Background: we sell accessories to home woodworkers and small joinery shops. Many of them own a portable router and want to use it as a small fixed machine, so we need a benchtop router table that holds the customer's own router upside down.

1. Volume: 10,000 a year.
2. Work surface at least 550 x 350 mm. In use it must fit a bench area of 800 x 600 mm and stand no higher than 600 mm.
3. Mass at most 15 kg without the router.
4. Routers: up to 6 kg, base up to 170 mm across, 240 mm over the handles, 320 mm long from the base. The owner drills the fixing holes. The router must lift out from above.
5. The surface round the bit must set flush within 0.1 mm and sag no more than 0.2 mm under the router plus 100 N from the hands.
6. Bits up to 50 mm across. For bits up to 25 mm, the hole round the bit must be no wider than 40 mm.
7. A fence at least 130 mm high, set by hand from the bit's axis to 75 mm behind it, with an opening adjustable from 10 to 65 mm.
8. The fence must hold a 200 N backward push, 20 mm above the table and within 100 mm of the bit. The table must not tip or slide. Users can drill their bench.
9. A clear cover over a bit that stands out up to 25 mm from the fence, for stock 5 to 50 mm thick.
10. A slot for standard 19 x 9.5 mm mitre bars.
11. A guide for starting curved work without the fence, good for 100 N at 25 mm above the table.
12. Dust extraction through hoses with 63.5 and 57.2 mm cuffs. The passage behind the fence must be at least 40 mm across.
13. Use: dry indoor workshop, wood dust.

We are a general maker of workshop equipment, with metalworking, woodworking and assembly under one roof, and outside suppliers for castings, mouldings, extrusions, finishing and standard hardware.

## Design

## What the router and the push demand

The router sets the height. A 320 mm body under a 12 mm plate needs at least 332 mm below the work surface. I take 377, which leaves 45 mm for the cord and a hand. A 153 mm fence then brings the total to 530.

The load cases are:

- **Plate:** 6 kg of router plus 100 N from the hands, about 160 N.
- **Fence:** 200 N backwards, 397 mm above the bench.
- **Curved-work guide:** 100 N at 25 mm.

The fence push is the hard one. Table and router weigh about 19 kg (186 N), with their centre some 190 mm ahead of the rear feet's outer edge. Standing loose, the table tips at 186 × 190 / 397 ≈ 89 N. With the table at its 15 kg limit this would rise only to about 99 N, so each foot gets a hole for bolting to the bench. Each front foot then pulls up with (200 × 397 − 186 × 190) / 360 / 2 ≈ 61 N.

## Choices that shape the table

| Choice | Taken | Alternative | Why it loses |
|---|---|---|---|
| Top | 25 mm faced MDF, 610 x 400 | 8 mm cast iron | Even at 550 x 350 it weighs 11 kg of the 15 allowed |
| Board thickness | 25 mm | 18 mm | The 13.2 mm mitre groove would leave 4.8 mm of board, against 11.8 |
| Stand | Bolted sheet steel, about 4 kg | Cabinet of 18 mm board | 1.7 m round × 0.35 m high weighs 8 kg and takes the table past 15 kg |
| Plate | 12 mm moulded phenolic | 6 mm aluminium | Similar stiffness (E·t³: 8 × 12³ against 70 × 6³), but no depth for 10 mm threads and snap-in rings |
| Fence travel | Bolts sliding in tracks in the top | Fixed studs, slots in the fence base | 75 mm of travel needs an 84 mm slot; the base leg is 80 |
| Bit opening | Two nested rings | One fixed hole | A hole for a 50 mm bit breaks the 40 mm limit for small ones |

## Keeping the plate flush

The plate is 306 x 229 mm and lies in a 13 mm recess on a 20.5 mm ledge. The opening inside the ledge is 266 x 189, so the router lifts out with its plate.

Four M5 set screws in the plate's corners stand on magnets let into the ledge. With a 0.8 mm pitch, an eighth of a turn moves a corner 0.1 mm. Once the plate is level, six more seats are turned up to it from below: the threaded inserts under the four lock screws, and a set screw under the middle of each long side. Each lock screw clamps the plate to the end of its own insert, so locking neither bends the plate nor pulls on the MDF.

The rings give openings of 32, 66 and 97 mm. Each seat is as deep as its ring is thick, 2 mm, so the rings lie nominally level with the plate; the rims are chamfered, so work rides over them. Seats only 0.05 mm deeper would put the inner ring 2 × 0.05 = 0.1 mm under the plate, which is the whole limit.

## A fence that slides and then stays

An 80 x 80 x 6 aluminium angle carries two separate MDF faces. Two M8 bolts, 432 mm apart, run in the travel tracks. Four more carry the faces, which slide sideways to set the opening.

At 2 N·m a knob clamps with 2 / (0.2 × 0.008) = 1250 N. At a friction of 0.2 each fence clamp holds 250 N. A push 100 mm off centre puts 200 × 316 / 432 = 146 N on the nearer one.

Each T-track has a 26 mm floor that slides into an undercut, so the clamp pulls on 8.7 mm thick lips of board. The tracks in the front and back of a face lie at different heights. Back to back, two 11.4 mm grooves would leave 2.2 mm of board.

The guard hangs on two M6 bolts in the front tracks and slides on upright slots.

## Chips, curves and the stand

The angle has an arch 80 wide and 57 high behind the bit. A hood in its inside corner turns the flow up at 45° into the hose socket, and a soft adapter takes the smaller cuff.

The starting pin is a 6 mm steel post screwed into the plate. Its M5 thread core, 4.0 mm across, sees 100 × 29 = 2900 N·mm, or about 460 MPa. That calls for hardened steel: class 10.9 yields above 900.

The legs splay 9° both ways, which puts the feet 55 mm outside the stand's top corners. Two levels of braces, two bolts an end, resist racking. Leg and brace together are 3.0 mm thick, more than the 2.6 mm square neck of the carriage bolts, so the nuts clamp sheet and not neck.

## Materials and processes at 10,000 a year

| Pieces | Material | Process | What it asks of the shape |
|---|---|---|---|
| Top, faces | Faced MDF | CNC routing; faces sawn first | Grooves open at an end for the undercut cutter, round inside corners |
| Tracks | 6063-T6 | Extruded, sawn, drilled, anodised | Constant section, play on bolt heads |
| Fence support | 6063-T6 | Extruded, sawn, milled, drilled, tapped, anodised | Root radius; upright milled square to the base |
| Insert plate | Phenolic | Compression moulded round brass inserts, drilled | 1° draft |
| Rings, guard | Polycarbonate | Injection moulded | Thin even walls, shallow barbs |
| Dust port; adapter | ABS; TPE | Injection moulded; port drilled | Hose tapers that serve as draft |
| Knobs | PA6-GF30 | Moulded round brass inserts | Cored grips |
| Legs, braces | DC01, 1.5 mm | Blanked, pierced, bent, powder coated | One bend radius, holes clear of bends |
| Feet | Natural rubber | Compression moulded | A barb that strips from the cavity |
| Starting pin | 23MnB4 | Headed, thread rolled, hardened, zinc plated | Plain shoulder |

Bolts, nuts, washers, screws, threaded inserts and magnets are bought in standard sizes.

## Building it up

1. Fit the tracks, magnets and threaded inserts to the top.
2. Bolt up the front and rear frames, join them with the short braces, push on the feet and bolt the stand to the top.
3. Lower in the plate, add its levelling screws, outer ring and pin, level it, bring up the seats, lock it, and add the inner ring.
4. Screw the port to the support, push in the adapter, and lower the support over its two track bolts.
5. Screw the tracks into the faces, slide the faces on, then fit guard and knobs.

## Check against the brief

| Need | Verdict |
|---|---|
| 1 Volume | Met: every process suits 10,000 a year |
| 2 Surface, space, height | Met: 610 x 400; at most 689 x 476 in use; 530 high |
| 3 Mass | Met: 13.0 kg |
| 4 Router | Met: 365 mm below the plate, 266 x 189 opening. The fence must come off before the plate lifts out |
| 5 Flush, sag | Flush is to be tested: 0.1 mm is an eighth of a turn, and the rings lie nominally level, which leaves the whole 0.1 mm for moulding scatter. A ring may stand slightly proud, and the scatter is to be measured before release; beyond 0.1 mm, the seats must be machined or made adjustable. Sag is to be tested; it is estimated at 0.12 mm |
| 6 Bits | Met: 32 mm hole for small bits, 66 for 50 mm bits |
| 7 Fence | Met: 153 high; from 30 mm ahead of the axis to 90 behind; opening 0 to 79 mm |
| 8 Push | Clamps hold by calculation. Stability is met only when bolted to the bench |
| 9 Cover | Met: reaches 31 mm from the fence; lower edge sets from 0.5 to 57.5 mm |
| 10 Mitre bar | Met: slot 19.25 wide, 10 deep |
| 11 Curved work | Pin's yield met: 460 MPa against 900. Preload and fatigue at the thread root are still to be worked out; if the steel can't bear them, the pin needs a thicker thread. Its insert's hold in the phenolic is to be tested |
| 12 Dust | Met: arch 80 x 57, smallest bore 56.5 mm, both cuffs fit. A nearly closed fence opening throttles the flow ahead of it |
| 13 Dry workshop | Met: sheet steel is powder coated, aluminium anodised. The faces' bare MDF edges must stay dry. Wood dust brushes out of the tracks, each open at an end, but has to be wiped off the ring seats, where it would lift a ring |

Trade-offs I accept:

- **Short threads in MDF.** A ledge insert carries less than the plate's whole 160 N and should strip near π × 9 × 12 × 3 MPa ≈ 1000 N. The board allows no longer one.
- **Track play.** A clamp first takes up 0.2 mm of play and pulls on the nearest track screw, by an estimated 300 N. This is to be tested; if a screw works loose, the undercut must be cut with less play.

**Ring barbs** are ramped both ways so that the rings come out by hand; nothing locks them in. That I don't accept: a ring that lifts can meet the spinning bit and be thrown. Each ring needs a positive lock, such as a twist catch, whose hold has to be tested; changing rings will take a little longer. This need is missed. Plain screws don't fit: an M3 countersunk head is 5.5 mm across, and the lands under the rings are 3.6 mm wide. Still to be worked out are lugs that turn under those lands, and a catch that keeps them from turning back.

I haven't drawn the ring lock into the model that follows, and I won't release it without one.

design.py (build123d, millimetres) builds the pieces and their assembly, and ends with product, the parts list, where each made piece names the folder of its shop programs. Its other words: bodies: what moves as one, the first standing still; joins: how the copies of a body hold; joints: a tree, each at 0 in the pose drawn; after: joints that move first; holds_by: the pair that keeps a setting, or hand, or load; stops: copies that meet at the end of a range; order: each copy with the way it comes from, and how far; show: about six seconds of the product at work; comes_out: pulls right out; carries: the load of its use; yearly: how many are made in a year; spec: the ratings, loads, sizes and flows of such a product. Part 1 of 2:

FILE: design.py
"""Benchtop router table: faced MDF top, insert plate, split fence, guard and dust port on a bolted steel stand."""
from math import acos, cos, degrees, radians, sin, sqrt, tan

from build123d import *


DRAFT = 1
ABOVE = (Align.CENTER, Align.CENTER, Align.MIN)
BELOW = (Align.CENTER, Align.CENTER, Align.MAX)

BOARD, TABLE_Z = 25, 377
TOP_L, TOP_W, TOP_R, EDGE_R = 610, 400, 40, 1
FACE_L, FACE_H, FACE_GAP, FENCE_Y = 305, 153, 42, 49
FRONT_TRACK_Z = 83
REAR_TRACK_Z = 40
GROOVE_PLAY, PILOT_D, PILOT_DEPTH, MITRE_PILOT = 0.3, 2.1, 10, 9.2
TRACK_SINK = 0.2  # every track lies under the surface, so that the work never catches on it
INSERT_D, INSERT_L, INSERT_PILOT, INSERT_DEPTH, INSERT_X = 12, 20, 8.5, 21, 162  # inserts with a deep thread, for MDF

# Tracks: the T-slot takes the head of an ISO 4017 M8 bolt, the mitre slot the standard 3/4 x 3/8 in bar
TRACK_W, TRACK_H, TRACK_FLOOR, TRACK_LIP, TRACK_MOUTH, TRACK_SLOT = 20, 11, 2.5, 2.5, 8.6, 13.6
TRACK_BASE, UNDERCUT_PLAY = 26, 0.2  # the floor slides into an undercut; a clamp takes up the play and pulls on the board's lips
UNDERCUT_H = TRACK_FLOOR + UNDERCUT_PLAY
MITRE_W, MITRE_H, MITRE_FLOOR, MITRE_MOUTH, MITRE_Y = 30, 13, 3, 19.25, -140
MITRE_SLOT, MITRE_SLOT_H = 24, 3.5
TRAVEL_L, TRAVEL_X = 168, 216
TRAVEL_Y, TRACK_GROOVE, MITRE_GROOVE = (TOP_W - TRAVEL_L) / 2, TRACK_H + TRACK_SINK + UNDERCUT_PLAY, MITRE_H + TRACK_SINK
TRACK_R, SCREW_HOLE, SCREW_HEAD = 0.5, 3.4, 6
FACE_SCREWS = (-123, 0, 123)
TRAVEL_SCREWS = (-60, 0, 60)
MITRE_SCREWS = (-270, -135, 0, 135, 270)

# Insert plate, rings and starting pin; the owner drills the plate to suit the router
PLATE_L, PLATE_W, PLATE_R, PLATE_Y, PLATE_PLAY = 306, 229, 4, 29, 0.5
PLATE_T, RECESS, LEDGE, OPENING_R = 12, 13, 20, 45
MAGNET_D, MAGNET_H, MAGNET_POCKET = 8, 3, 8.1
LEVEL_IN = 6.5
LEVEL_AT = [(i * (PLATE_L / 2 - LEVEL_IN), j * (PLATE_W / 2 - LEVEL_IN)) for i in (-1, 1) for j in (-1, 1)]
LEVEL_BUSH_D, LEVEL_BUSH_L, LEVEL_WAIST = 7, 10, 6.2  # the corner screws run in brass inserts, moulded in from below
MID_LEVEL_AT = [(0, j * (PLATE_W / 2 - LEVEL_IN)) for j in (-1, 1)]  # two more levelling screws carry the long sides from below
LOCK_X, LOCK_Y, LOCK_HEAD, LOCK_CONE = 134, 93, 9.3, 10.4  # ISO 7046 M5 screws hold the plate down; their heads lie just under the surface in the cone of ISO 15065
LOCK_SINK, LOCK_L = 0.3, 20
LOCK_AT = [(i * LOCK_X, j * LOCK_Y) for i in (-1, 1) for j in (-1, 1)]
# Once the plate is level, the insert under each lock screw is turned up to it with a hex key, so that locking does not bend it
LEDGE_INSERT_D, LEDGE_INSERT_L, LEDGE_PILOT = 9, 13, 6.7
SMALL_HOLE_AT, SMALL_HOLE_D = (-124, -81), 3
GUIDE_CIRCLES, GUIDE_W, GUIDE_DEPTH = (110, 150, 170), 1.5, 0.4  # grooves that centre the router's base
OUTER_D, INNER_D, BIT_HOLE, COLLAR_H = 104, 73, 32, 6
PLATE_BORE, OUTER_BORE, RING_T, RING_H, RING_PLAY, LAND_H = 97, 66, 2, 11.8, 0.25, 10
EASE = 0.4  # each seat is as deep as its ring, and both rims are chamfered, so that the work rides over
SKIRT_T, BARB, TONGUES, TONGUE_AT, TONGUE_W, SLIT_W = 1.1, 0.6, 2, 90, 10, 2
BARB_PRELOAD = 0.15  # the tongues stay sprung, and their ramps pull the ring down on its seat
SEAT_H, BARB_Z = RING_T, BARB_PRELOAD - LAND_H - BARB
GATE_FLAT = 0.5  # keeps a ring's gate mark clear of its seat; it lies under the fence
LIFT_R, LIFT_D = 42, 3.5  # three holes for a hook that lifts the outer ring out
PIN_AT, PIN_D, PIN_H = (-58, -33), 6, 28
PIN_SINK, PIN_BORE = 2, 6.2  # the pin's body stands in a bore, on a moulded-in brass insert
PIN_RELIEF_D, PIN_RELIEF_H = 5.1, 2  # the insert's plain mouth takes the run-out of the pin's thread
M5, M5_PITCH, PIN_STUD, PIN_NECK, PIN_SLOT_W, PIN_SLOT_H = 5, 0.8, 9.8, 1.2, 1, 1.5
PIN_BLANK, PIN_INSERT = M5 - 0.65 * M5_PITCH, Pos(*PIN_AT, -PLATE_T)
LEVEL_INSERTS = [Pos(x, y, -PLATE_T) for x, y in LEVEL_AT]

# Fence support and dust port
ANGLE, ARCH_W, ARCH_H = 80, 80, 57
SUPPORT_L, ANGLE_T, ROOT_R, TOE_R, SUPPORT_R, NOTCH, NOTCH_R = 600, 6, 4, 1, 20, 45, 12
FACE_BOLT_X, BASE_BOLT_Y, M8_HOLE = (-275, -130, 130, 275), 48, 9
HOOD_W, HOOD_L, HOOD_H, HOOD_WALL, PORT_TILT = 96, 90, 51, 2.5, 45
FLANGE_W, FLANGE_L, FLANGE_T, PORT_SCREW_X, PORT_SCREW_Z, M5_HOLE = 130, 72, 3, 57, 40, 5.5  # short M5 screws in the flange
SPIGOT_D, SPIGOT_L, HOSE_TAPER = 69, 45, 0.6
HOSE_D, SMALL_HOSE_D = 63.5, 57.2  # cuffs of 2 1/2 and 2 1/4 in vacuum hoses
HOSE_LEAD, MOUTH_CHAMFER = 0.4, 0.8  # a socket's mouth is wider than its cuff, which wedges about 20 deep
SLEEVE_L = 50
PLUG_L, PLUG_SQUEEZE, COLLAR_T = 30, 0.5, 2  # the soft plug is squeezed by more than the mouldings scatter

# Guard and knobs
GUARD_W, GUARD_H, GUARD_T, GUARD_R, GUARD_Z = 125, 82, 4, 15, 30
SLOT_X, SLOT_W, SLOT_LOW, SLOT_HIGH = 46, 7, 15, 71
APRON_W, APRON_H, APRON_R = 95, 11, 3
VISOR_R, VISOR_REACH, VISOR_UP, VISOR_DRAFT = 48, 31, 0.5, 0.6
WING_R, WING_TIP, WING_WAIST, WING_H, WING_KNOB_H, WING_HUB = 20, 7.5, 8, 10, 22, 15
KNOB_D, KNOB_GRIP, KNOB_H, KNOB_HUB, FLUTES, FLUTE_D = 40, 12, 24, 18, 10, 6
KNOB_WALL, BUSH = 2, {5: (8, PLATE_T - PIN_SINK), 6: (9, 9), 8: (11, 11)}  # moulding inserts: across flats, length

SHEET, BEND_R = 1.5, 1.5
SPLAY, STAND_Y = 9, 23
LONG, SHORT = 207, 142  # half lengths of the sides under the top
LEG_W, FOOT_W, FOOT_T, CORNER_R = 50, 49, 4, 3
TAB_L, TAB_TIP, TAB_HOLE = 31, 14, (21, 10)
# Against tipping, the owner bolts each foot down with an M6 bolt or a 6 mm coach screw; a spanner swings under the lower braces
BENCH_HOLE = (35, 21)
CORNER_RELIEF = 14  # the corner bend stops short, so that its punch clears the tab
BRACE_H, BRACE_FLANGE, LOWER_DROP, BOLT_DROPS, BOLT_IN = 48, 20, 233, (12, 36), 25
BRACE_IN, TOP_BOLT_IN, M6_HOLE, SQUARE, STUD_D, RELIEF = 8, 13, 7, 9, 10, 2.5
WASHER_T = 1.6

UNDER_Z = TABLE_Z - BOARD
LEAN = sin(radians(SPLAY))  # how far a leg's corner runs out for each millimetre down its face
CORNER_BEND, TAB_BEND, BRACE_BEND = degrees(acos(LEAN**2)), 90 + SPLAY, 90 - SPLAY
LEG_L = (UNDER_Z - FOOT_T) / cos(radians(SPLAY))
INSERT_AT = [(i * INSERT_X, STAND_Y + j * (SHORT - TOP_BOLT_IN)) for i in (-1, 1) for j in (-1, 1)]


def setback(angle):
    """From the start of a bend to the corner where the two outer faces would meet."""
    return (BEND_R + SHEET) * tan(radians(angle / 2))


def rounded(points):
    """A face from corners (x, y) or (x, y, radius)."""
    with BuildSketch() as shape:
        with BuildLine():
            FilletPolyline([p[:2] for p in points], radius=[(*p, 0)[2] for p in points], close=True)
        make_face()
    return shape.sketch


def lathe(points):
    """A solid of revolution about z from corners (radius, z)."""
    with BuildPart() as body:
        with BuildSketch(Plane.XZ):
            add(rounded(points))
        revolve(axis=Axis.Z)
    return body.part


def fold(start, end, angle):
    """The bend on an edge of flat sheet that lies to its right; also the bend's axis and the plane of its flange."""
    along = Vector(end) - Vector(start)
    edge = Plane(start, x_dir=along, z_dir=(0, 0, 1)).location
    hinge = edge * Pos(Z=SHEET + BEND_R)
    with BuildPart() as bend:
        with BuildSketch(Plane(edge * Rot(X=90))):
            Rectangle(along.length, SHEET, align=Align.MIN)
        revolve(axis=Axis(hinge.position, along), revolution_arc=angle)
    return bend.part, hinge, Plane(hinge * Rot(X=angle) * Pos(Z=-SHEET - BEND_R))


def slope(height, angle=DRAFT):
    return height * tan(radians(angle))


# ---- Top, faces and tracks


def make_top():
    """Origin in the middle of the work surface."""
    with BuildPart() as top:
        with BuildSketch():
            RectangleRounded(TOP_L, TOP_W, TOP_R)
        extrude(amount=-BOARD)
        fillet(top.edges().group_by(Axis.Z)[-1], EDGE_R)
        with BuildSketch(), Locations((0, PLATE_Y)):
            RectangleRounded(PLATE_L + 2 * PLATE_PLAY, PLATE_W + 2 * PLATE_PLAY, PLATE_R + PLATE_PLAY)
        extrude(amount=-RECESS, mode=Mode.SUBTRACT)
        with BuildSketch(), Locations((0, PLATE_Y)):
            RectangleRounded(PLATE_L - 2 * LEDGE, PLATE_W - 2 * LEDGE, OPENING_R)
        extrude(amount=-BOARD, mode=Mode.SUBTRACT)
        with Locations((0, MITRE_Y)):
            Box(TOP_L, MITRE_W + GROOVE_PLAY, MITRE_GROOVE, align=BELOW, mode=Mode.SUBTRACT)
        with BuildSketch(), Locations((-TRAVEL_X, TRAVEL_Y), (TRAVEL_X, TRAVEL_Y)):
            SlotCenterToCenter(TRAVEL_L, TRACK_W + GROOVE_PLAY, rotation=90)
        extrude(amount=-TRACK_GROOVE, mode=Mode.SUBTRACT)
        with BuildSketch(Plane.XY.offset(-TRACK_GROOVE)), Locations((-TRAVEL_X, TRAVEL_Y), (TRAVEL_X, TRAVEL_Y)):
            SlotCenterToCenter(TRAVEL_L, TRACK_BASE + GROOVE_PLAY, rotation=90)
        extrude(amount=UNDERCUT_H, mode=Mode.SUBTRACT)
        with Locations([(x, PLATE_Y + y, -RECESS) for x, y in LEVEL_AT]):
            Hole(MAGNET_POCKET / 2, MAGNET_H)
        with Locations([(x, PLATE_Y + y) for x, y in LOCK_AT + MID_LEVEL_AT]):
            Hole(LEDGE_PILOT / 2)
        with Locations([(x, MITRE_Y, -MITRE_GROOVE) for x in MITRE_SCREWS]):
            Hole(PILOT_D / 2, MITRE_PILOT)
        with Locations([(i * TRAVEL_X, TRAVEL_Y + y, -TRACK_GROOVE) for i in (-1, 1) for y in TRAVEL_SCREWS]):
            Hole(PILOT_D / 2, PILOT_DEPTH)
        with Locations([(x, y, -BOARD) for x, y in INSERT_AT]):
            Hole(INSERT_PILOT / 2, INSERT_DEPTH)
    return top.part


def make_fence_face():
    """Lies on its back; origin in the middle of the lower front edge."""
    with BuildPart() as face:
        Box(FACE_L, FACE_H, BOARD, align=(Align.CENTER, Align.MIN, Align.MAX))
        for groove in (Pos(0, FRONT_TRACK_Z), Pos(0, REAR_TRACK_Z, -BOARD) * Rot(Y=180)):
            with Locations(groove):
                Box(FACE_L, TRACK_W + GROOVE_PLAY, TRACK_GROOVE, align=BELOW, mode=Mode.SUBTRACT)
                with Locations((0, 0, -TRACK_GROOVE)):
                    Box(FACE_L, TRACK_BASE + GROOVE_PLAY, UNDERCUT_H, align=ABOVE, mode=Mode.SUBTRACT)
                with Locations([(x, 0, -TRACK_GROOVE) for x in FACE_SCREWS]):
                    Hole(PILOT_D / 2, PILOT_DEPTH)
    return face.part


def track_section(base, width, deep, mouth, slot, lip):
    """base is the corners (y, z, radius) of one side of the floor."""
    wall = [(width / 2, 0), (mouth / 2, 0), (mouth / 2, -lip), (slot / 2, -lip), (slot / 2, -deep)]
    half = base + [(y, z, TRACK_R) for y, z in wall]
    return rounded(half + [(-y, z, r) for y, z, r in reversed(half)])


TRACK_DEEP, MITRE_DEEP = TRACK_H - TRACK_FLOOR, MITRE_H - MITRE_FLOOR
T_SECTION = track_section([(TRACK_BASE / 2, -TRACK_H, TRACK_R), (TRACK_BASE / 2, -TRACK_DEEP, TRACK_R), (TRACK_W / 2, -TRACK_DEEP, GROOVE_PLAY / 2)],
                          TRACK_W, TRACK_DEEP, TRACK_MOUTH, TRACK_SLOT, TRACK_LIP)
MITRE_SECTION = track_section([(MITRE_W / 2, -MITRE_H, TRACK_R)], MITRE_W, MITRE_DEEP, MITRE_MOUTH, MITRE_SLOT, MITRE_DEEP - MITRE_SLOT_H)


def track(section, length, deep, screws):
    """Lies along x, open side up on z = 0."""
    with BuildPart() as rail:
        with BuildSketch(Plane.YZ):
            add(section)
        extrude(amount=length / 2, both=True)
        with Locations([(x, 0, -deep) for x in screws]):
            CounterSinkHole(SCREW_HOLE / 2, SCREW_HEAD / 2, counter_sink_angle=90)
    return rail.part


def make_mitre_track():
    return track(MITRE_SECTION, TOP_L, MITRE_DEEP, MITRE_SCREWS)


def make_travel_track():
    return track(T_SECTION, TRAVEL_L, TRACK_DEEP, TRAVEL_SCREWS)


def make_face_track():
    return track(T_SECTION, FACE_L, TRACK_DEEP, FACE_SCREWS)


# ---- Insert plate


def ring_seat(ring_d, bore):
    """Outline (radius, z) of a ring's stepped seat, from the top face down to the edge that its barbs catch."""
    rim = ring_d / 2 + RING_PLAY
    return [(rim + EASE, 0), (rim, -EASE), (rim, -SEAT_H), (bore / 2 + slope(LAND_H - SEAT_H), -SEAT_H), (bore / 2, -LAND_H)]


def moulded_plate():
    with BuildPart() as plate:
        with BuildSketch():
            RectangleRounded(PLATE_L, PLATE_W, PLATE_R)
        extrude(amount=-PLATE_T, taper=DRAFT)
        relief = PLATE_BORE / 2 + RING_T
        add(lathe([(0, 0), *ring_seat(OUTER_D, PLATE_BORE), (relief, -LAND_H), (relief, -PLATE_T), (0, -PLATE_T)]), mode=Mode.SUBTRACT)
        with BuildSketch(Plane.XY.offset(-PLATE_T)):
            for d in reversed(GUIDE_CIRCLES):
                Circle((d + GUIDE_W) / 2)
                Circle((d - GUIDE_W) / 2, mode=Mode.SUBTRACT)
        extrude(amount=GUIDE_DEPTH, mode=Mode.SUBTRACT)
        with Locations(PIN_INSERT):
            add(bush(M5), mode=Mode.SUBTRACT)
        with Locations(PIN_AT):
            CounterBoreHole(M5 / 2, PIN_BORE / 2, PIN_SINK)
        with Locations(LEVEL_INSERTS):
            add(level_bush(), mode=Mode.SUBTRACT)
            Hole(M5_HOLE / 2)
    return plate.part


def make_insert_plate():
    with BuildPart() as plate:
        add(moulded_plate())
        with Locations(LOCK_AT):
            CounterSinkHole(M5_HOLE / 2, LOCK_CONE / 2 + LOCK_SINK, counter_sink_angle=90)
        with Locations(SMALL_HOLE_AT):
            Hole(SMALL_HOLE_D / 2)
    return plate.part


def ring(outside, seat_bore, centre):
    """A flat ring with a skirt, of which two tongues snap under the seat; their barbs are ramped both ways, so that the ring comes out by hand.
    centre is the outline of its hole."""
    skirt, lean = seat_bore / 2 - RING_PLAY, slope(RING_H - RING_T)
    inside, arc = skirt - lean - SKIRT_T, degrees((TONGUE_W + SLIT_W) / skirt)
    with BuildPart() as disc:
        add(lathe([*centre, (inside - lean, -RING_T), (inside, -RING_H), (skirt - lean, -RING_H), (skirt, -RING_T),
                   (outside / 2, -RING_T), (outside / 2, -EASE), (outside / 2 - EASE, 0)]))
        with BuildSketch(Plane.XZ):
            add(rounded([(seat_bore / 2 - 2 * BARB, BARB_Z + 3 * BARB), (seat_bore / 2 + BARB, BARB_Z), (skirt - lean, -RING_H), (inside + BARB, -RING_H)]))
        barb = revolve(axis=Axis.Z, revolution_arc=arc, mode=Mode.PRIVATE)
        with PolarLocations(0, TONGUES, TONGUE_AT - arc / 2):
            add(barb)
        with BuildSketch(Plane.XY.offset(-RING_H)), PolarLocations(skirt - SKIRT_T, TONGUES, TONGUE_AT), GridLocations(0, TONGUE_W + SLIT_W, 1, 2):
            Rectangle(2 * SLIT_W, SLIT_W)
        extrude(amount=RING_H - RING_T, taper=DRAFT, mode=Mode.SUBTRACT)
        with Locations((outside / 2, 0)):
            Box(2 * GATE_FLAT, outside, RING_T, align=BELOW, mode=Mode.SUBTRACT)
    return disc.part


def make_outer_ring():
    seat = ring_seat(INNER_D, OUTER_BORE)
    collar, step = OUTER_BORE / 2 + RING_T, INNER_D / 2 + RING_PLAY + RING_T
    under = [(collar, -LAND_H), (collar + slope(LAND_H - 2 * RING_T), -2 * RING_T), (step, -2 * RING_T), (step, -RING_T)]
    with BuildPart() as outer:
        add(ring(OUTER_D, PLATE_BORE, seat + under))
        with PolarLocations(LIFT_R, 3, 90):
            Hole(LIFT_D / 2)
    return outer.part


def make_inner_ring():
    hole, lean = BIT_HOLE / 2, slope(COLLAR_H)
    return ring(INNER_D, OUTER_BORE, [(hole, 0), (hole + lean, -COLLAR_H), (hole + RING_T, -COLLAR_H), (hole + RING_T + lean, -RING_T)])


def make_starting_pin():
    """Origin in its shoulder."""
    r, stud, neck, top = PIN_D / 2, M5 / 2, PIN_BLANK / 2, PIN_SINK + PIN_H
    with BuildPart() as pin:
        add(lathe([(0, -PIN_STUD), (stud, -PIN_STUD), (stud, -PIN_NECK), (neck, -PIN_NECK), (neck, 0), (r, 0), (r, top - EASE), (r - EASE, top), (0, top)]))
        with Locations((0, 0, top)):
            Box(PIN_D, PIN_SLOT_W, PIN_SLOT_H, align=BELOW, mode=Mode.SUBTRACT)
    return pin.part


# ---- Fence


def angle_section(skim=0):
    """With skim left on the upright's outer face, which is milled square to the base."""
    return rounded([(-skim, 0), (ANGLE, 0, TOE_R), (ANGLE, ANGLE_T, TOE_R), (ANGLE_T, ANGLE_T, ROOT_R), (ANGLE_T, ANGLE, TOE_R), (-skim, ANGLE)])


def make_fence_support():
    """Origin in the middle of the angle's heel."""
    with BuildPart() as support:
        with BuildSketch(Plane.YZ):
            add(angle_section())
        extrude(amount=SUPPORT_L / 2, both=True)
        for leg in (Plane.XY, Plane.XZ):
            with BuildSketch(leg):
                RectangleRounded(SUPPORT_L, 2 * ANGLE, SUPPORT_R)
            extrude(amount=2 * ANGLE, both=True, mode=Mode.INTERSECT)
        with BuildSketch(Plane.XZ):
            SlotOverall(2 * ARCH_H, ARCH_W, rotation=90)
        extrude(amount=-ANGLE_T - ROOT_R, mode=Mode.SUBTRACT)
        with BuildSketch():
            RectangleRounded(ARCH_W, 2 * NOTCH, NOTCH_R)
        extrude(amount=ANGLE_T + ROOT_R, mode=Mode.SUBTRACT)
        with BuildSketch(Plane.XZ):
            with Locations([(x, REAR_TRACK_Z) for x in FACE_BOLT_X]):
                Circle(M8_HOLE / 2)
            with Locations((-PORT_SCREW_X, PORT_SCREW_Z), (PORT_SCREW_X, PORT_SCREW_Z)):
                Circle(M5 / 2)
        extrude(amount=-ANGLE_T, mode=Mode.SUBTRACT)
        with Locations((-TRAVEL_X, BASE_BOLT_Y), (TRAVEL_X, BASE_BOLT_Y)):
            Hole(M8_HOLE / 2)
    return support.part


HEEL = Rot(X=PORT_TILT)  # the inside corner of the support, as the dust port has it
PORT_SCREWS = [HEEL * Pos(i * PORT_SCREW_X, FLANGE_T, PORT_SCREW_Z - ANGLE_T) * Rot(X=-90) for i in (-1, 1)]


def port_corner(inset, length):
    """The room in the support's corner, less a layer of inset along both legs."""
    with BuildPart() as room:
        with BuildSketch(Plane(HEEL * Plane.YZ.location)):
            add(rounded([(inset, inset, ROOT_R + FLANGE_T - inset), (length, inset), (length, length), (inset, length)]))
        extrude(amount=FLANGE_W, both=True)
    return room.part


def hood(inset):
    with BuildPart() as box:
        with BuildSketch(Plane.XY.offset(HOOD_H - inset)):
            RectangleRounded(HOOD_W - 2 * inset, HOOD_L - 2 * inset, 2 * HOOD_WALL - inset)
        extrude(amount=inset - HOOD_H, taper=-DRAFT)
        fillet(box.edges().group_by(Axis.Z)[-1], 1.5 * HOOD_WALL - inset)
    return box.part

def moulded_port():
    """The spigot stands along z; origin in the support's inside corner."""
    mouth, lean, bore = HOOD_H + SPIGOT_L, slope(SPIGOT_L, HOSE_TAPER), (HOSE_D + HOSE_LEAD) / 2
    with BuildPart() as port:
        with BuildSketch():
            Rectangle(FLANGE_W, 2 * FLANGE_L)
        extrude(amount=mouth, taper=DRAFT)
        add(port_corner(FLANGE_T, 2 * FLANGE_L), mode=Mode.SUBTRACT)
        add(hood(0))
        add(port_corner(0, FLANGE_L), mode=Mode.INTERSECT)
        with Locations((0, 0, HOOD_H)):
            Cone(SPIGOT_D / 2 + lean, SPIGOT_D / 2, SPIGOT_L, align=ABOVE)
        fillet(port.faces().filter_by(Plane.XY).sort_by(Axis.Z)[-2].inner_wires().edges(), HOOD_WALL / 2)
        add(hood(HOOD_WALL), mode=Mode.SUBTRACT)
        with Locations((0, 0, mouth)):
            Cone(bore - slope(SPIGOT_L + HOOD_WALL, HOSE_TAPER), bore, SPIGOT_L + HOOD_WALL, align=BELOW, mode=Mode.SUBTRACT)
        chamfer(port.faces().sort_by(Axis.Z)[-1].inner_wires().edges(), MOUTH_CHAMFER)
    return port.part


def make_dust_port():
    with BuildPart() as port:
        add(moulded_port())
        with Locations(PORT_SCREWS):
            Hole(M5_HOLE / 2, FLANGE_T)
    return port.part


def make_hose_adapter():
    """A taper plug for the port, a collar that stops it, and a socket for the smaller hose, in TPE of 80 Shore A; origin under the collar."""
    sleeve, bore, collar = HOSE_D / 2, (SMALL_HOSE_D + HOSE_LEAD) / 2, SPIGOT_D / 2
    plug = (HOSE_D + HOSE_LEAD) / 2 + PLUG_SQUEEZE
    down, up = slope(PLUG_L, HOSE_TAPER), slope(SLEEVE_L, HOSE_TAPER)
    return lathe([(bore - up, 0), (bore - up + down, -PLUG_L), (plug - down, -PLUG_L, 2), (plug, 0), (collar, 0), (collar, COLLAR_T),
                  (sleeve, COLLAR_T, 1), (sleeve - up, SLEEVE_L), (bore, SLEEVE_L)])


def make_guard():
    """Lies on its back; origin in the middle, level with the lower edge of the slotted ears."""
    low, lean = VISOR_UP - APRON_H, slope(VISOR_REACH, VISOR_DRAFT)
    high = low + GUARD_T
    with BuildPart() as guard:
        with BuildSketch(Plane.YZ):
            add(rounded([(low, 0), (high + GUARD_T, 0), (high + GUARD_T, GUARD_T), (high, GUARD_T, GUARD_T / 3),
                         (high - lean, VISOR_REACH), (low + lean, VISOR_REACH)]))
        extrude(amount=VISOR_R, both=True)
        with Locations((0, 0, VISOR_REACH - VISOR_R)):
            Cylinder(VISOR_R, GUARD_H, rotation=(90, 0, 0), mode=Mode.INTERSECT)
        with BuildSketch() as outline:
            RectangleRounded(GUARD_W, GUARD_H, GUARD_R, align=(Align.CENTER, Align.MIN))
            RectangleRounded(APRON_W, 2 * APRON_H, APRON_R)
            fillet([v for v in outline.vertices() if abs(v.Y) < 0.01], APRON_R)
        extrude(amount=GUARD_T, taper=DRAFT)
        with BuildSketch(), Locations([(i * SLOT_X, (SLOT_LOW + SLOT_HIGH) / 2) for i in (-1, 1)]):
            SlotCenterToCenter(SLOT_HIGH - SLOT_LOW, SLOT_W, rotation=90)
        extrude(amount=GUARD_T, taper=-DRAFT, mode=Mode.SUBTRACT)
    return guard.part


def bush(thread):
    """Hexagonal brass insert with a waist, flush with the underside of its moulding."""
    flats, length = BUSH[thread]
    with BuildPart() as insert:
        with BuildSketch():
            RegularPolygon(flats / 2, 6, major_radius=False)
        extrude(amount=length)
        add(lathe([(flats / 2 - 0.5, length / 3), (flats, length / 3), (flats, 2 * length / 3), (flats / 2 - 0.5, 2 * length / 3)]), mode=Mode.SUBTRACT)
        Hole(thread / 2)
    return insert.part


def pin_bush():
    return bush(M5) - Pos(Z=BUSH[M5][1]) * Cylinder(PIN_RELIEF_D / 2, PIN_RELIEF_H, align=BELOW)


def level_bush():
    """Round brass insert, knurled on both sides of its waist."""
    bore, r, waist, third = M5 / 2, LEVEL_BUSH_D / 2, LEVEL_WAIST / 2, LEVEL_BUSH_L / 3
    return lathe([(bore, 0), (r, 0), (r, third), (waist, third), (waist, 2 * third), (r, 2 * third), (r, LEVEL_BUSH_L), (bore, LEVEL_BUSH_L)])


def knob(grip, pockets, thread, hub, grip_h, height):
    """A grip, cored from below, on a hub moulded round its insert; origin in the bearing face."""
    neck, length = height - grip_h, BUSH[thread][1]
    with BuildPart() as body:
        with BuildSketch(Plane.XY.offset(neck)):
            add(grip)
        extrude(amount=grip_h, taper=DRAFT)
        fillet(body.edges().group_by(Axis.Z)[-1], 1)
        with BuildSketch(Plane.XY.offset(neck)):
            add(pockets)
        extrude(amount=grip_h - KNOB_WALL, taper=DRAFT, mode=Mode.SUBTRACT)
        Cone(hub / 2 - slope(neck), hub / 2, neck, align=ABOVE)
        add(bush(thread), mode=Mode.SUBTRACT)
        Hole(thread / 2)
        with Locations((0, 0, length)):
            Cone(thread / 2 + 0.8, thread / 2 + 0.8 + slope(height - length), height - length, align=ABOVE, mode=Mode.SUBTRACT)
    return body.part


def make_wing_knob():
    right, left = Vector(WING_R, -WING_TIP / 2), Vector(WING_R, WING_TIP / 2)
    with BuildSketch() as grip:
        with BuildLine():
            for turn in (0, 120, 240):
                Line(right.rotate(Axis.Z, turn), left.rotate(Axis.Z, turn))
                ThreePointArc(left.rotate(Axis.Z, turn), Vector(WING_WAIST, 0).rotate(Axis.Z, turn + 60), right.rotate(Axis.Z, turn + 120))
        make_face()
        fillet(grip.vertices(), KNOB_WALL + 0.6)
    with BuildSketch() as pockets:
        add(grip.sketch)
        offset(amount=-KNOB_WALL)
        Circle(WING_HUB / 2, mode=Mode.SUBTRACT)
        fillet([v for v in pockets.vertices() if Vector(v).length < WING_HUB / 2 + 0.01], 0.7)
    return knob(grip.sketch, pockets.sketch, 6, WING_HUB, WING_H, WING_KNOB_H)


def make_clamp_knob():
    with BuildSketch() as grip:
        Circle(KNOB_D / 2)
        with PolarLocations(KNOB_D / 2 + FLUTE_D / 4, FLUTES, 180 / FLUTES):
            Circle(FLUTE_D / 2, mode=Mode.SUBTRACT)
        fillet(grip.vertices(), 2)
    with BuildSketch() as pockets:
        Circle(KNOB_D / 2 - FLUTE_D / 4 - KNOB_WALL)
        Circle(KNOB_HUB / 2, mode=Mode.SUBTRACT)
        with PolarLocations(KNOB_D / 4, FLUTES // 2):
            Rectangle(KNOB_D / 2, 1.4, mode=Mode.SUBTRACT)
        fillet(pockets.vertices(), 1)
    return knob(grip.sketch, pockets.sketch, 8, KNOB_HUB, KNOB_GRIP, KNOB_H)


# ---- Stand, drawn as seen from inside: x along a side, y up its slope from the underside of the top, z inward


def bolt_holes(corner, drops):
    return [(corner - BOLT_IN + d * LEAN, -d) for d in drops]


def leg_flange(length, toe):
    """One face of a leg: the two ends of the corner bend's edge, then the free corners."""
    bend = setback(CORNER_BEND) * sqrt(1 + LEAN**2)
    return [(LEAN - bend, -1), (length * LEAN - bend, -length), (length * LEAN - LEG_W, -length, toe), (LEAN - LEG_W, -1, CORNER_R)]


LEG_HOLES = bolt_holes(0, [level + d for level in (0, LOWER_DROP) for d in BOLT_DROPS])
LEG_WEB = leg_flange(LEG_L - setback(TAB_BEND), 0)
LEG_WING = leg_flange(LEG_L - slope(SHEET, SPLAY), CORNER_R)
CORNER_EDGE = leg_flange(LEG_L - CORNER_RELIEF, 0)[:2]
TAB_EDGE = ((LEG_WEB[1][0] - RELIEF, LEG_WEB[1][1]), LEG_WEB[2][:2])
TAB_W = TAB_EDGE[0][0] - TAB_EDGE[1][0]
TAB = [(0, 0), (TAB_W - TAB_TIP, TAB_L, CORNER_R), (TAB_W, TAB_L, CORNER_R), (TAB_W, 0)]


def make_leg():
    corner, hinge, _ = fold(*CORNER_EDGE, CORNER_BEND)
    heel, _, sole = fold(*TAB_EDGE, TAB_BEND)
    with BuildPart() as leg:
        for outline in (LEG_WING, LEG_WEB):
            with BuildSketch():
                add(rounded(outline))
                with Locations(LEG_HOLES):
                    RectangleRounded(SQUARE, SQUARE, SHEET / 2, mode=Mode.SUBTRACT)
            extrude(amount=SHEET)
            if outline is LEG_WING:
                mirror(about=Plane(hinge * Rot(X=90 + CORNER_BEND / 2)), mode=Mode.REPLACE)
        add([corner, heel])
        with BuildSketch(sole):
            add(rounded(TAB))
            with Locations(TAB_HOLE):
                Circle(STUD_D / 2, mode=Mode.SUBTRACT)
            with Locations(BENCH_HOLE):
                Circle(M6_HOLE / 2, mode=Mode.SUBTRACT)
        extrude(amount=SHEET)
    return leg.part


def brace_outlines(half, level):
    """Web, square holes, flange and flange holes of the brace that lies level down a side of this half length."""
    top = setback(BRACE_BEND) - slope(SHEET, SPLAY)
    upper, lower = (half - BRACE_IN + (level + d) * LEAN for d in (top, BRACE_H))
    web = [(-upper, -top), (upper, -top), (lower, -BRACE_H, CORNER_R), (-lower, -BRACE_H, CORNER_R)]
    squares = [(i * x, y) for x, y in bolt_holes(half + level * LEAN, BOLT_DROPS) for i in (-1, 1)]
    width = BRACE_FLANGE - setback(BRACE_BEND)
    flange = [(0, 0), (width, width, CORNER_R), (2 * upper - width, width, CORNER_R), (2 * upper, 0)]
    across = TOP_BOLT_IN - SHEET / cos(radians(SPLAY)) - setback(BRACE_BEND)
    holes = [(upper + i * INSERT_X, across) for i in (-1, 1) if (half, level) == (LONG, 0)]
    return web, squares, flange, holes


def brace(half, level):
    web, squares, flange, holes = brace_outlines(half, level)
    bend, _, shelf = fold(web[0], web[1], BRACE_BEND)
    with BuildPart() as bar:
        with BuildSketch():
            add(rounded(web))
            with Locations(squares):
                RectangleRounded(SQUARE, SQUARE, SHEET / 2, mode=Mode.SUBTRACT)
        extrude(amount=SHEET)
        add(bend)
        with BuildSketch(shelf):
            add(rounded(flange))
            for at in holes:
                with Locations(at):
                    Circle(M6_HOLE / 2, mode=Mode.SUBTRACT)
        extrude(amount=SHEET)
    return bar.part


def make_upper_long_brace():
    return brace(LONG, 0)


def make_upper_short_brace():
    return brace(SHORT, 0)


def make_lower_long_brace():
    return brace(LONG, LOWER_DROP)


def make_lower_short_brace():
    return brace(SHORT, LOWER_DROP)


def make_foot():
    """A pad whose hollow stud snaps through the leg's tab, and whose step keeps it from turning; origin in its top face."""
    r = STUD_D / 2
    tab = Pos(FOOT_W / 2 + TAB_EDGE[0][0] - LEG_L * LEAN, FOOT_W / 2 - setback(TAB_BEND)) * Rot(Z=180)
    with BuildPart() as foot:
        with BuildSketch():
            RectangleRounded(FOOT_W, FOOT_W, CORNER_R)
        extrude(amount=-FOOT_T)
        with BuildSketch(Plane(tab)):
            add(rounded([(0, 0.5, 0.5), (TAB_W - TAB_TIP, TAB_L + 0.5), (TAB_W - CORNER_R, TAB_L + 0.5, 1),
                         (TAB_W - CORNER_R, TAB_W - 1, 1), (0, TAB_W - 1, 1)]))
        extrude(amount=SHEET)
        with Locations(tab * Pos(*TAB_HOLE)):
            add(lathe([(0, 0), (r, 0), (r, SHEET), (r + 0.8, SHEET), (r + 0.8, SHEET + 0.5), (r - 1, SHEET + 4), (0, SHEET + 4)]))
            with Locations((0, 0, -FOOT_T)):
                Cone(r - 2, r - 2.5, FOOT_T + SHEET + 2, align=ABOVE, mode=Mode.SUBTRACT)
        with Locations(tab * Pos(*BENCH_HOLE)):
            Hole(M6_HOLE / 2)
    return foot.part


# ---- Bought parts


def shank(d, length):
    return lathe([(0, 0), (d / 2, 0), (d / 2, 0.6 - length), (d / 2 - 0.6, -length), (0, -length)])


def hexagon(flats, height):
    with BuildPart() as block:
        with BuildSketch():
            RegularPolygon(flats / 2, 6, major_radius=False)
        extrude(amount=height)
        add(lathe([(0, 0), (flats / 2, 0), (0.6 * flats, 0.08 * flats), (0.6 * flats, height - 0.08 * flats), (flats / 2, height), (0, height)]), mode=Mode.INTERSECT)
    return block.part


def hex_bolt(d, length, flats, head):
    return hexagon(flats, head) + shank(d, length)


def washer(bore, outside):
    return lathe([(bore / 2, 0), (outside / 2, 0), (outside / 2, WASHER_T), (bore / 2, WASHER_T)])


def wood_insert(bore, outside, length):
    return lathe([(bore / 2, 0), (outside / 2, 0), (outside / 2, -length), (bore / 2, -length)])


def cross_head(outline, width, depth):
    with BuildPart() as screw:
        add(lathe(outline))
        with Locations((0, 0, outline[0][1])), PolarLocations(0, 2, angular_range=180):
            Box(width, width / 4, depth, align=BELOW, mode=Mode.SUBTRACT)
    return screw.part


def make_carriage_bolt():
    with BuildPart() as bolt:
        with BuildSketch(Plane.XZ):
            with BuildLine():
                Polyline((0, 4), (0, 0), (8.5, 0), (8.5, 0.6))
                TangentArc((0, 4), (8.5, 0.6), tangent=(1, 0))
            make_face()
        revolve(axis=Axis.Z)
        Box(8.2, 8.2, 2.6, align=BELOW)
        add(shank(8, 12))
    return bolt.part


def make_t_bolt():
    """A square head: an M6 hexagon would turn in the track, and a long head would leave it when the faces are opened to the arch."""
    with BuildPart() as bolt:
        with BuildSketch():
            RectangleRounded(13, 13, 1)
        extrude(amount=5.3)
        add(shank(6, 25))
    return bolt.part


def make_set_screw():
    with BuildPart() as screw:
        add(shank(M5, PLATE_T))
        with BuildSketch():
            RegularPolygon(2.5 / 2, 6, major_radius=False)
        extrude(amount=-3, mode=Mode.SUBTRACT)
    return screw.part


if __name__ == "__main__":
    table = Pos(Z=TABLE_Z)
    plate_at = table * Pos(Y=PLATE_Y)
    sunk = Pos(Z=TRACK_H - TRACK_GROOVE)
    mitre_at = table * Pos(0, MITRE_Y, -TRACK_SINK)
    travel_at = [table * Pos(i * TRAVEL_X, TRAVEL_Y) * Rot(Z=90) * sunk for i in (-1, 1)]
    face_at = [table * Pos(i * (FACE_GAP + FACE_L) / 2, FENCE_Y) * Rot(X=90) for i in (-1, 1)]
    face_track_at = [face * groove * sunk for face in face_at for groove in (Pos(0, FRONT_TRACK_Z), Pos(0, REAR_TRACK_Z, -BOARD) * Rot(Y=180))]
    screw_at = [mitre_at * Pos(x, 0, -MITRE_DEEP) for x in MITRE_SCREWS]
    screw_at += [at * Pos(x, 0, -TRACK_DEEP) for at in travel_at for x in TRAVEL_SCREWS]
    screw_at += [at * Pos(x, 0, -TRACK_DEEP) for at in face_track_at for x in FACE_SCREWS]
    support_at = table * Pos(Y=FENCE_Y + BOARD)
    port_at = support_at * Pos(0, ANGLE_T, ANGLE_T) * HEEL.inverse()
    # Each clamp stands on the board over its track, z toward its knob
    clamp_at = [support_at * Pos(i * TRAVEL_X, BASE_BOLT_Y) * Rot(Z=90) for i in (-1, 1)]
    clamp_at += [support_at * Pos(x, 0, REAR_TRACK_Z) * Rot(X=-90) for x in FACE_BOLT_X]
    guard_clamp_at = [table * Pos(i * SLOT_X, FENCE_Y, FRONT_TRACK_Z) * Rot(X=90) for i in (-1, 1)]
    wing_at = [at * Pos(Z=GUARD_T + WASHER_T) * Rot(Z=turn) for at, turn in zip(guard_clamp_at, (90, -90))]
    in_track = sunk * Pos(Z=-TRACK_LIP) * Rot(X=180)
    # The stand's sides: rear, left, front, right
    halves = [(LONG, SHORT), (SHORT, LONG)] * 2
    turns = [Pos(0, STAND_Y, UNDER_Z) * Rot(Z=90 * k) for k in range(4)]
    sides = [turn * Pos(Y=out) * Rot(X=90 + SPLAY) for turn, (_, out) in zip(turns, halves)]
    foot_out = slope(UNDER_Z - FOOT_T, SPLAY) - FOOT_W / 2
    stand_bolt_at = [side * Pos(i * (half + x), y) for side, (half, _) in zip(sides, halves) for i in (-1, 1) for x, y in LEG_HOLES]
    under_at = [Pos(x, y, UNDER_Z) * Rot(X=180) for x, y in INSERT_AT]
    level_at = [plate_at * Pos(x, y, PLATE_T - RECESS) for x, y in LEVEL_AT]
    level_at += [plate_at * Pos(x, y, -PLATE_T) * Rot(X=180) * Pos(Z=PLATE_T) for x, y in MID_LEVEL_AT]
    ledge_at = [plate_at * Pos(x, y, -PLATE_T) for x, y in LOCK_AT] + [plate_at * Pos(x, y, -RECESS) for x, y in MID_LEVEL_AT]

    face, face_track, travel_track, leg, foot = make_fence_face(), make_face_track(), make_travel_track(), make_leg(), make_foot()
    upper_long, upper_short = make_upper_long_brace(), make_upper_short_brace()
    lower_long, lower_short = make_lower_long_brace(), make_lower_short_brace()
    clamp_knob, wing_knob, bush_m8, bush_m6, bush_m5 = make_clamp_knob(), make_wing_knob(), bush(8), bush(6), level_bush()
    carriage_bolt, t_bolt, set_screw = make_carriage_bolt(), make_t_bolt(), make_set_screw()
    clamp_bolt, top_bolt, nut = hex_bolt(8, 25, 13, 5.3), hex_bolt(6, 16, 10, 4), hexagon(13, 6.8) - Cylinder(4, 20)
    washer_m8, washer_m6, wide_washer = washer(8.4, 16), washer(6.4, 12), washer(6.4, 18)
    wood_screw = cross_head([(0, 0), (3, 0), (1.5, -1.5), (1.5, -8.4), (0.1, -12), (0, -12)], 3, 1.2)
    port_screw = cross_head([(0, 3.7), (2.9, 3.7), (4.75, 1.7), (4.75, 0), (2.5, 0), (2.5, -8), (0, -8)], 4.6, 2.5)
    lock_screw = cross_head([(0, 0), (LOCK_HEAD / 2, 0), (LOCK_HEAD / 2, (LOCK_HEAD - LOCK_CONE) / 2), (M5 / 2, (M5 - LOCK_CONE) / 2),
                             (M5 / 2, -LOCK_L), (0, -LOCK_L)], 4.6, 2)
    insert, ledge_insert = wood_insert(6, INSERT_D, INSERT_L), wood_insert(M5, LEDGE_INSERT_D, LEDGE_INSERT_L)
    magnet = lathe([(0, 0), (MAGNET_D / 2, 0), (MAGNET_D / 2, MAGNET_H), (0, MAGNET_H)])

    assembly = Compound(children=[
        table * make_top(),  # Top-1
        mitre_at * make_mitre_track(),  # Mitre track-1
        *[at * travel_track for at in travel_at],  # Travel track
        *[at * wood_screw for at in screw_at],  # Track screw
        *[at * insert for at in under_at],  # Threaded insert
        *[at * ledge_insert for at in ledge_at],  # Ledge insert
        *[plate_at * Pos(x, y, -RECESS - MAGNET_H) * magnet for x, y in LEVEL_AT],  # Magnet
        plate_at * make_insert_plate(),  # Insert plate-1
        plate_at * PIN_INSERT * pin_bush(),  # Pin insert-1
        *[plate_at * at * bush_m5 for at in LEVEL_INSERTS],  # Levelling insert
        *[at * set_screw for at in level_at],  # Levelling screw
        *[plate_at * Pos(x, y, -LOCK_SINK) * lock_screw for x, y in LOCK_AT],  # Lock screw
        plate_at * Rot(Z=120) * make_outer_ring(),  # Outer ring-1
        plate_at * Rot(Z=135) * make_inner_ring(),  # Inner ring-1
        plate_at * Pos(*PIN_AT, -PIN_SINK) * make_starting_pin(),  # Starting pin-1
        support_at * make_fence_support(),  # Fence support-1
        *[at * face for at in face_at],  # Fence face
        *[at * face_track for at in face_track_at],  # Face track
        port_at * make_dust_port(),  # Dust port-1
        *[port_at * at * port_screw for at in PORT_SCREWS],  # Port screw
        port_at * Pos(Z=HOOD_H + SPIGOT_L) * make_hose_adapter(),  # Hose adapter-1
        *[at * in_track * clamp_bolt for at in clamp_at],  # Clamp bolt
        *[at * Pos(Z=ANGLE_T) * washer_m8 for at in clamp_at],  # Clamp washer
        *[at * Pos(Z=ANGLE_T + WASHER_T) * clamp_knob for at in clamp_at],  # Clamp knob
        *[at * Pos(Z=ANGLE_T + WASHER_T) * bush_m8 for at in clamp_at],  # Clamp knob insert
        table * Pos(0, FENCE_Y, GUARD_Z) * Rot(X=90) * make_guard(),  # Guard-1
        *[at * in_track * t_bolt for at in guard_clamp_at],  # Guard bolt
        *[at * Pos(Z=GUARD_T) * wide_washer for at in guard_clamp_at],  # Guard washer
        *[at * wing_knob for at in wing_at],  # Wing knob
        *[at * bush_m6 for at in wing_at],  # Wing knob insert
        *[side * Pos(X=half) * leg for side, (half, _) in zip(sides, halves)],  # Leg

        *[turn * Pos(half + foot_out, out + foot_out, FOOT_T - UNDER_Z) * foot for turn, (half, out) in zip(turns, halves)],  # Foot
        *[side * Pos(Z=SHEET) * upper_long for side in sides[::2]],  # Upper long brace

        *[side * Pos(Z=SHEET) * upper_short for side in sides[1::2]],  # Upper short brace
        *[side * Pos(0, -LOWER_DROP, SHEET) * lower_long for side in sides[::2]],  # Lower long brace
        *[side * Pos(0, -LOWER_DROP, SHEET) * lower_short for side in sides[1::2]],  # Lower short brace
        *[at * Rot(X=180) * carriage_bolt for at in stand_bolt_at],  # Carriage bolt
        *[at * Pos(Z=2 * SHEET) * washer_m8 for at in stand_bolt_at],  # Stand washer
        *[at * Pos(Z=2 * SHEET + WASHER_T) * nut for at in stand_bolt_at],  # Stand nut
        *[at * Pos(Z=SHEET) * washer_m6 for at in under_at],  # Top washer
        *[at * Pos(Z=SHEET + WASHER_T) * top_bolt for at in under_at],  # Top bolt
    ])


def copies(piece, *numbers):
    return [f"{piece}-{n}" for n in numbers]


def made(piece, material, finish, **more):
    return {piece: {"folder": piece.lower().replace(" ", "_"), "material": material, "finish": finish, **more}}


def thread(male, d, pitch, start, end):
    return {"male": male, "d": d, "pitch": pitch, "from": [0, 0, start], "to": [0, 0, end]}


def step(names, way, travel):
    return {"put": names, "from": list(way), "travel": travel}


UP, DOWN, FRONT, BACK, LEFT, RIGHT = (0, 0, 1), (0, 0, -1), (0, -1, 0), (0, 1, 0), (-1, 0, 0), (1, 0, 0)
INWARD = [Vector(0, -cos(radians(SPLAY)), -LEAN).rotate(Axis.Z, 90 * k) for k in range(4)]
SUPPORT_Y = FENCE_Y + BOARD
PORT_AXIS = Vector(UP).rotate(Axis.X, -PORT_TILT)
PORT_MOUTH = Vector(0, SUPPORT_Y + ANGLE_T, TABLE_Z + ANGLE_T) + PORT_AXIS * (HOOD_H + SPIGOT_L)
PIN_STOP = PLATE_Y + PIN_AT[1] + PIN_D / 2 - FENCE_Y
GUARD_RANGE = [FRONT_TRACK_Z - GUARD_Z - SLOT_HIGH - (SLOT_W - 6) / 2, FRONT_TRACK_Z - GUARD_Z - SLOT_LOW + (SLOT_W - 6) / 2]
FENCE_OFF, GUARD_OFF = 100, FACE_GAP / 2 + FACE_L + SLOT_X  # where each has left its tracks
KNOB_TURNS = {"Clamp knob": 12, "Wing knob": 17}
# Each knob: its joint, its copy, a point on its bolt, the way it unscrews, the pitch
KNOBS = [(f"fence knob {n}", "Clamp knob", n, (i * TRAVEL_X, SUPPORT_Y + BASE_BOLT_Y, TABLE_Z), UP, 1.25) for n, i in ((1, -1), (2, 1))]
KNOBS += [(f"face knob {n}", "Clamp knob", n + 2, (x, SUPPORT_Y, TABLE_Z + REAR_TRACK_Z), BACK, 1.25) for n, x in enumerate(FACE_BOLT_X, 1)]
KNOBS += [(f"guard knob {n}", "Wing knob", n, (i * SLOT_X, FENCE_Y, TABLE_Z + FRONT_TRACK_Z), FRONT, 1) for n, i in ((1, -1), (2, 1))]


def slack(kind, *numbers, angle=180):
    return {f"{kind} knob {n}": angle for n in numbers}


def bolt_up(side, *holes):
    """Bolts from outside, washers and nuts from inside; each side of the stand has holes 1 to 4 in one leg and 5 to 8 in the other."""
    numbers, way = [8 * side + n for n in holes], INWARD[side]
    return [step(copies("Carriage bolt", *numbers), -way, 25),
            *[{"put": copies(piece, *numbers), "path": [list(100 * way), [0, 0, -TABLE_Z]]} for piece in ("Stand washer", "Stand nut")]]


def long_frame(side, n, outward):
    """Two legs and their long braces, each bolted fast before the next comes."""
    return [{"put": [f"Leg-{side + 1}"]},
            step([f"Upper long brace-{n}"], INWARD[side], 80), *bolt_up(side, 5, 6),
            step([f"Lower long brace-{n}"], INWARD[side], 80), *bolt_up(side, 7, 8),
            step([f"Leg-{side + 2}"], outward, 80), *bolt_up(side, 1, 2, 3, 4)]


FENCE_AWAY, LOCK_OUT = slack("fence", 1, 2) | {"fence": FENCE_OFF}, 360 * LOCK_L / M5_PITCH
PLATE_INSERTS = ["Pin insert-1", *copies("Levelling insert", 1, 2, 3, 4)]

product = {
    "name": "Benchtop router table",
    "yearly": 10000,
    "pieces": {
        **made("Top", "MDF", "#e4e7e7 plastic"),
        **made("Fence face", "MDF", "#e2e4ee plastic"),
        **made("Mitre track", "aluminium 6063-T6", "aluminium"),
        **made("Travel track", "aluminium 6063-T6", "aluminium"),
        **made("Face track", "aluminium 6063-T6", "aluminium"),
        **made("Fence support", "aluminium 6063-T6", "aluminium"),
        **made("Insert plate", "bakelite", "#2e3032 plastic"),
        **made("Outer ring", "PC", "#fbb040 plastic"),
        **made("Inner ring", "PC", "#ee5a3c plastic"),
        **made("Starting pin", "bolt steel 23MnB4", "zinc steel", threads=[thread(True, M5, M5_PITCH, -PIN_NECK, -PIN_STUD)]),
        **made("Dust port", "ABS", "black plastic"),
        **made("Hose adapter", "TPE", "black plastic"),
        **made("Guard", "PC", "clear"),
        **made("Wing knob", "PA6-GF30", "black plastic"),
        **made("Clamp knob", "PA6-GF30", "black plastic"),
        **made("Leg", "steel DC01", "#22231f paint"),
        **made("Upper long brace", "steel DC01", "#22231f paint"),
        **made("Upper short brace", "steel DC01", "#22231f paint"),
        **made("Lower long brace", "steel DC01", "#22231f paint"),
        **made("Lower short brace", "steel DC01", "#22231f paint"),
        **made("Foot", "rubber NR", "black rubber"),
        "Track screw": {"bought": "WOOD 3x12"},
        "Threaded insert": {"bought": "screw-in wood insert M6 x 20, 12 outside", "finish": "zinc steel", "material": "steel",
                            "threads": [thread(True, INSERT_D, -2.5, 0, -INSERT_L), thread(False, 6, 1, 0, -INSERT_L)]},
        "Ledge insert": {"bought": "screw-in wood insert M5 x 13, 9 outside, hexagon drive", "finish": "zinc steel", "material": "steel",
                         "threads": [thread(True, LEDGE_INSERT_D, -2, 0, -LEDGE_INSERT_L), thread(False, M5, M5_PITCH, 0, -LEDGE_INSERT_L)]},
        "Lock screw": {"bought": "countersunk screw M5 x 20 (ISO 7046), nylon patch", "finish": "blackened steel", "material": "steel",
                       "threads": [thread(True, M5, M5_PITCH, -3, -LOCK_L)]},
        "Pin insert": {"bought": "hexagon moulding insert M5 x 10, counterbored", "finish": "brass", "material": "brass",
                       "threads": [thread(False, M5, M5_PITCH, 0, BUSH[M5][1] - PIN_RELIEF_H)]},
        "Levelling insert": {"bought": "knurled moulding insert M5 x 10", "finish": "brass", "material": "brass",
                             "threads": [thread(False, M5, M5_PITCH, 0, LEVEL_BUSH_L)]},
        "Magnet": {"bought": "MAGNET 8x3"},
        "Levelling screw": {"bought": "ISO4026 M5x12 nylon patch"},
        "Port screw": {"bought": "ISO7045 M5x8 nylon patch"},
        "Clamp bolt": {"bought": "ISO4017 M8x25"},
        "Clamp washer": {"bought": "ISO7089 M8"},
        "Clamp knob insert": {"bought": "hexagon moulding insert M8 x 11", "finish": "brass", "material": "brass",
                              "threads": [thread(False, 8, 1.25, 0, BUSH[8][1])]},
        "Guard bolt": {"bought": "square-head T-track bolt M6 x 25", "finish": "zinc steel", "material": "steel", "threads": [thread(True, 6, 1, 0, -25)]},
        "Guard washer": {"bought": "large washer 6.4 x 18 x 1.6 (ISO 7093)", "finish": "zinc steel", "material": "steel"},
        "Wing knob insert": {"bought": "hexagon moulding insert M6 x 9", "finish": "brass", "material": "brass",
                              "threads": [thread(False, 6, 1, 0, BUSH[6][1])]},
        "Carriage bolt": {"bought": "cup head square neck bolt M8 x 12 (ISO 8678), nylon patch", "finish": "zinc steel", "material": "steel",
                          "threads": [thread(True, 8, 1.25, -2.6, -12)]},
        "Stand washer": {"bought": "ISO7089 M8"},
        "Stand nut": {"bought": "ISO4032 M8"},
        "Top washer": {"bought": "ISO7089 M6"},
        "Top bolt": {"bought": "ISO4017 M6x16 nylon patch"},
    },
    "bodies": {
        "table": ["Top-1"],
        "plate": ["Insert plate-1", *PLATE_INSERTS, *copies("Levelling screw", 1, 2, 3, 4), "Outer ring-1", "Inner ring-1", "Starting pin-1"],
        **{f"lock screw {n}": [f"Lock screw-{n}"] for n in range(1, 5)},
        "fence": ["Fence support-1", "Dust port-1", "Hose adapter-1", *copies("Port screw", 1, 2), *copies("Clamp bolt", *range(1, 7)),
                  *copies("Clamp washer", *range(1, 7))],
        "guard bolts": [*copies("Guard bolt", 1, 2), *copies("Guard washer", 1, 2)],
        "left face": ["Fence face-1", *copies("Face track", 1, 2), *copies("Track screw", *range(12, 18))],
        "right face": ["Fence face-2", *copies("Face track", 3, 4), *copies("Track screw", *range(18, 24))],
        "guard": ["Guard-1"],
        **{name: [f"{piece}-{n}", f"{piece} insert-{n}"] for name, piece, n, *_ in KNOBS},
    },
    "joins": [
        *[[f"Magnet-{n}", "Top-1", "glue"] for n in range(1, 5)],
        *[[f"Foot-{n}", f"Leg-{n}", "snap"] for n in range(1, 5)],
        *[[f"{piece}-{n}", f"{piece} insert-{n}", "overmould"] for _, piece, n, *_ in KNOBS],
        *[["Insert plate-1", name, "overmould"] for name in PLATE_INSERTS],
        ["Outer ring-1", "Insert plate-1", "snap"],
        ["Inner ring-1", "Outer ring-1", "snap"],
        ["Hose adapter-1", "Dust port-1", "press"],  # pushed in and pulled out by hand
    ],
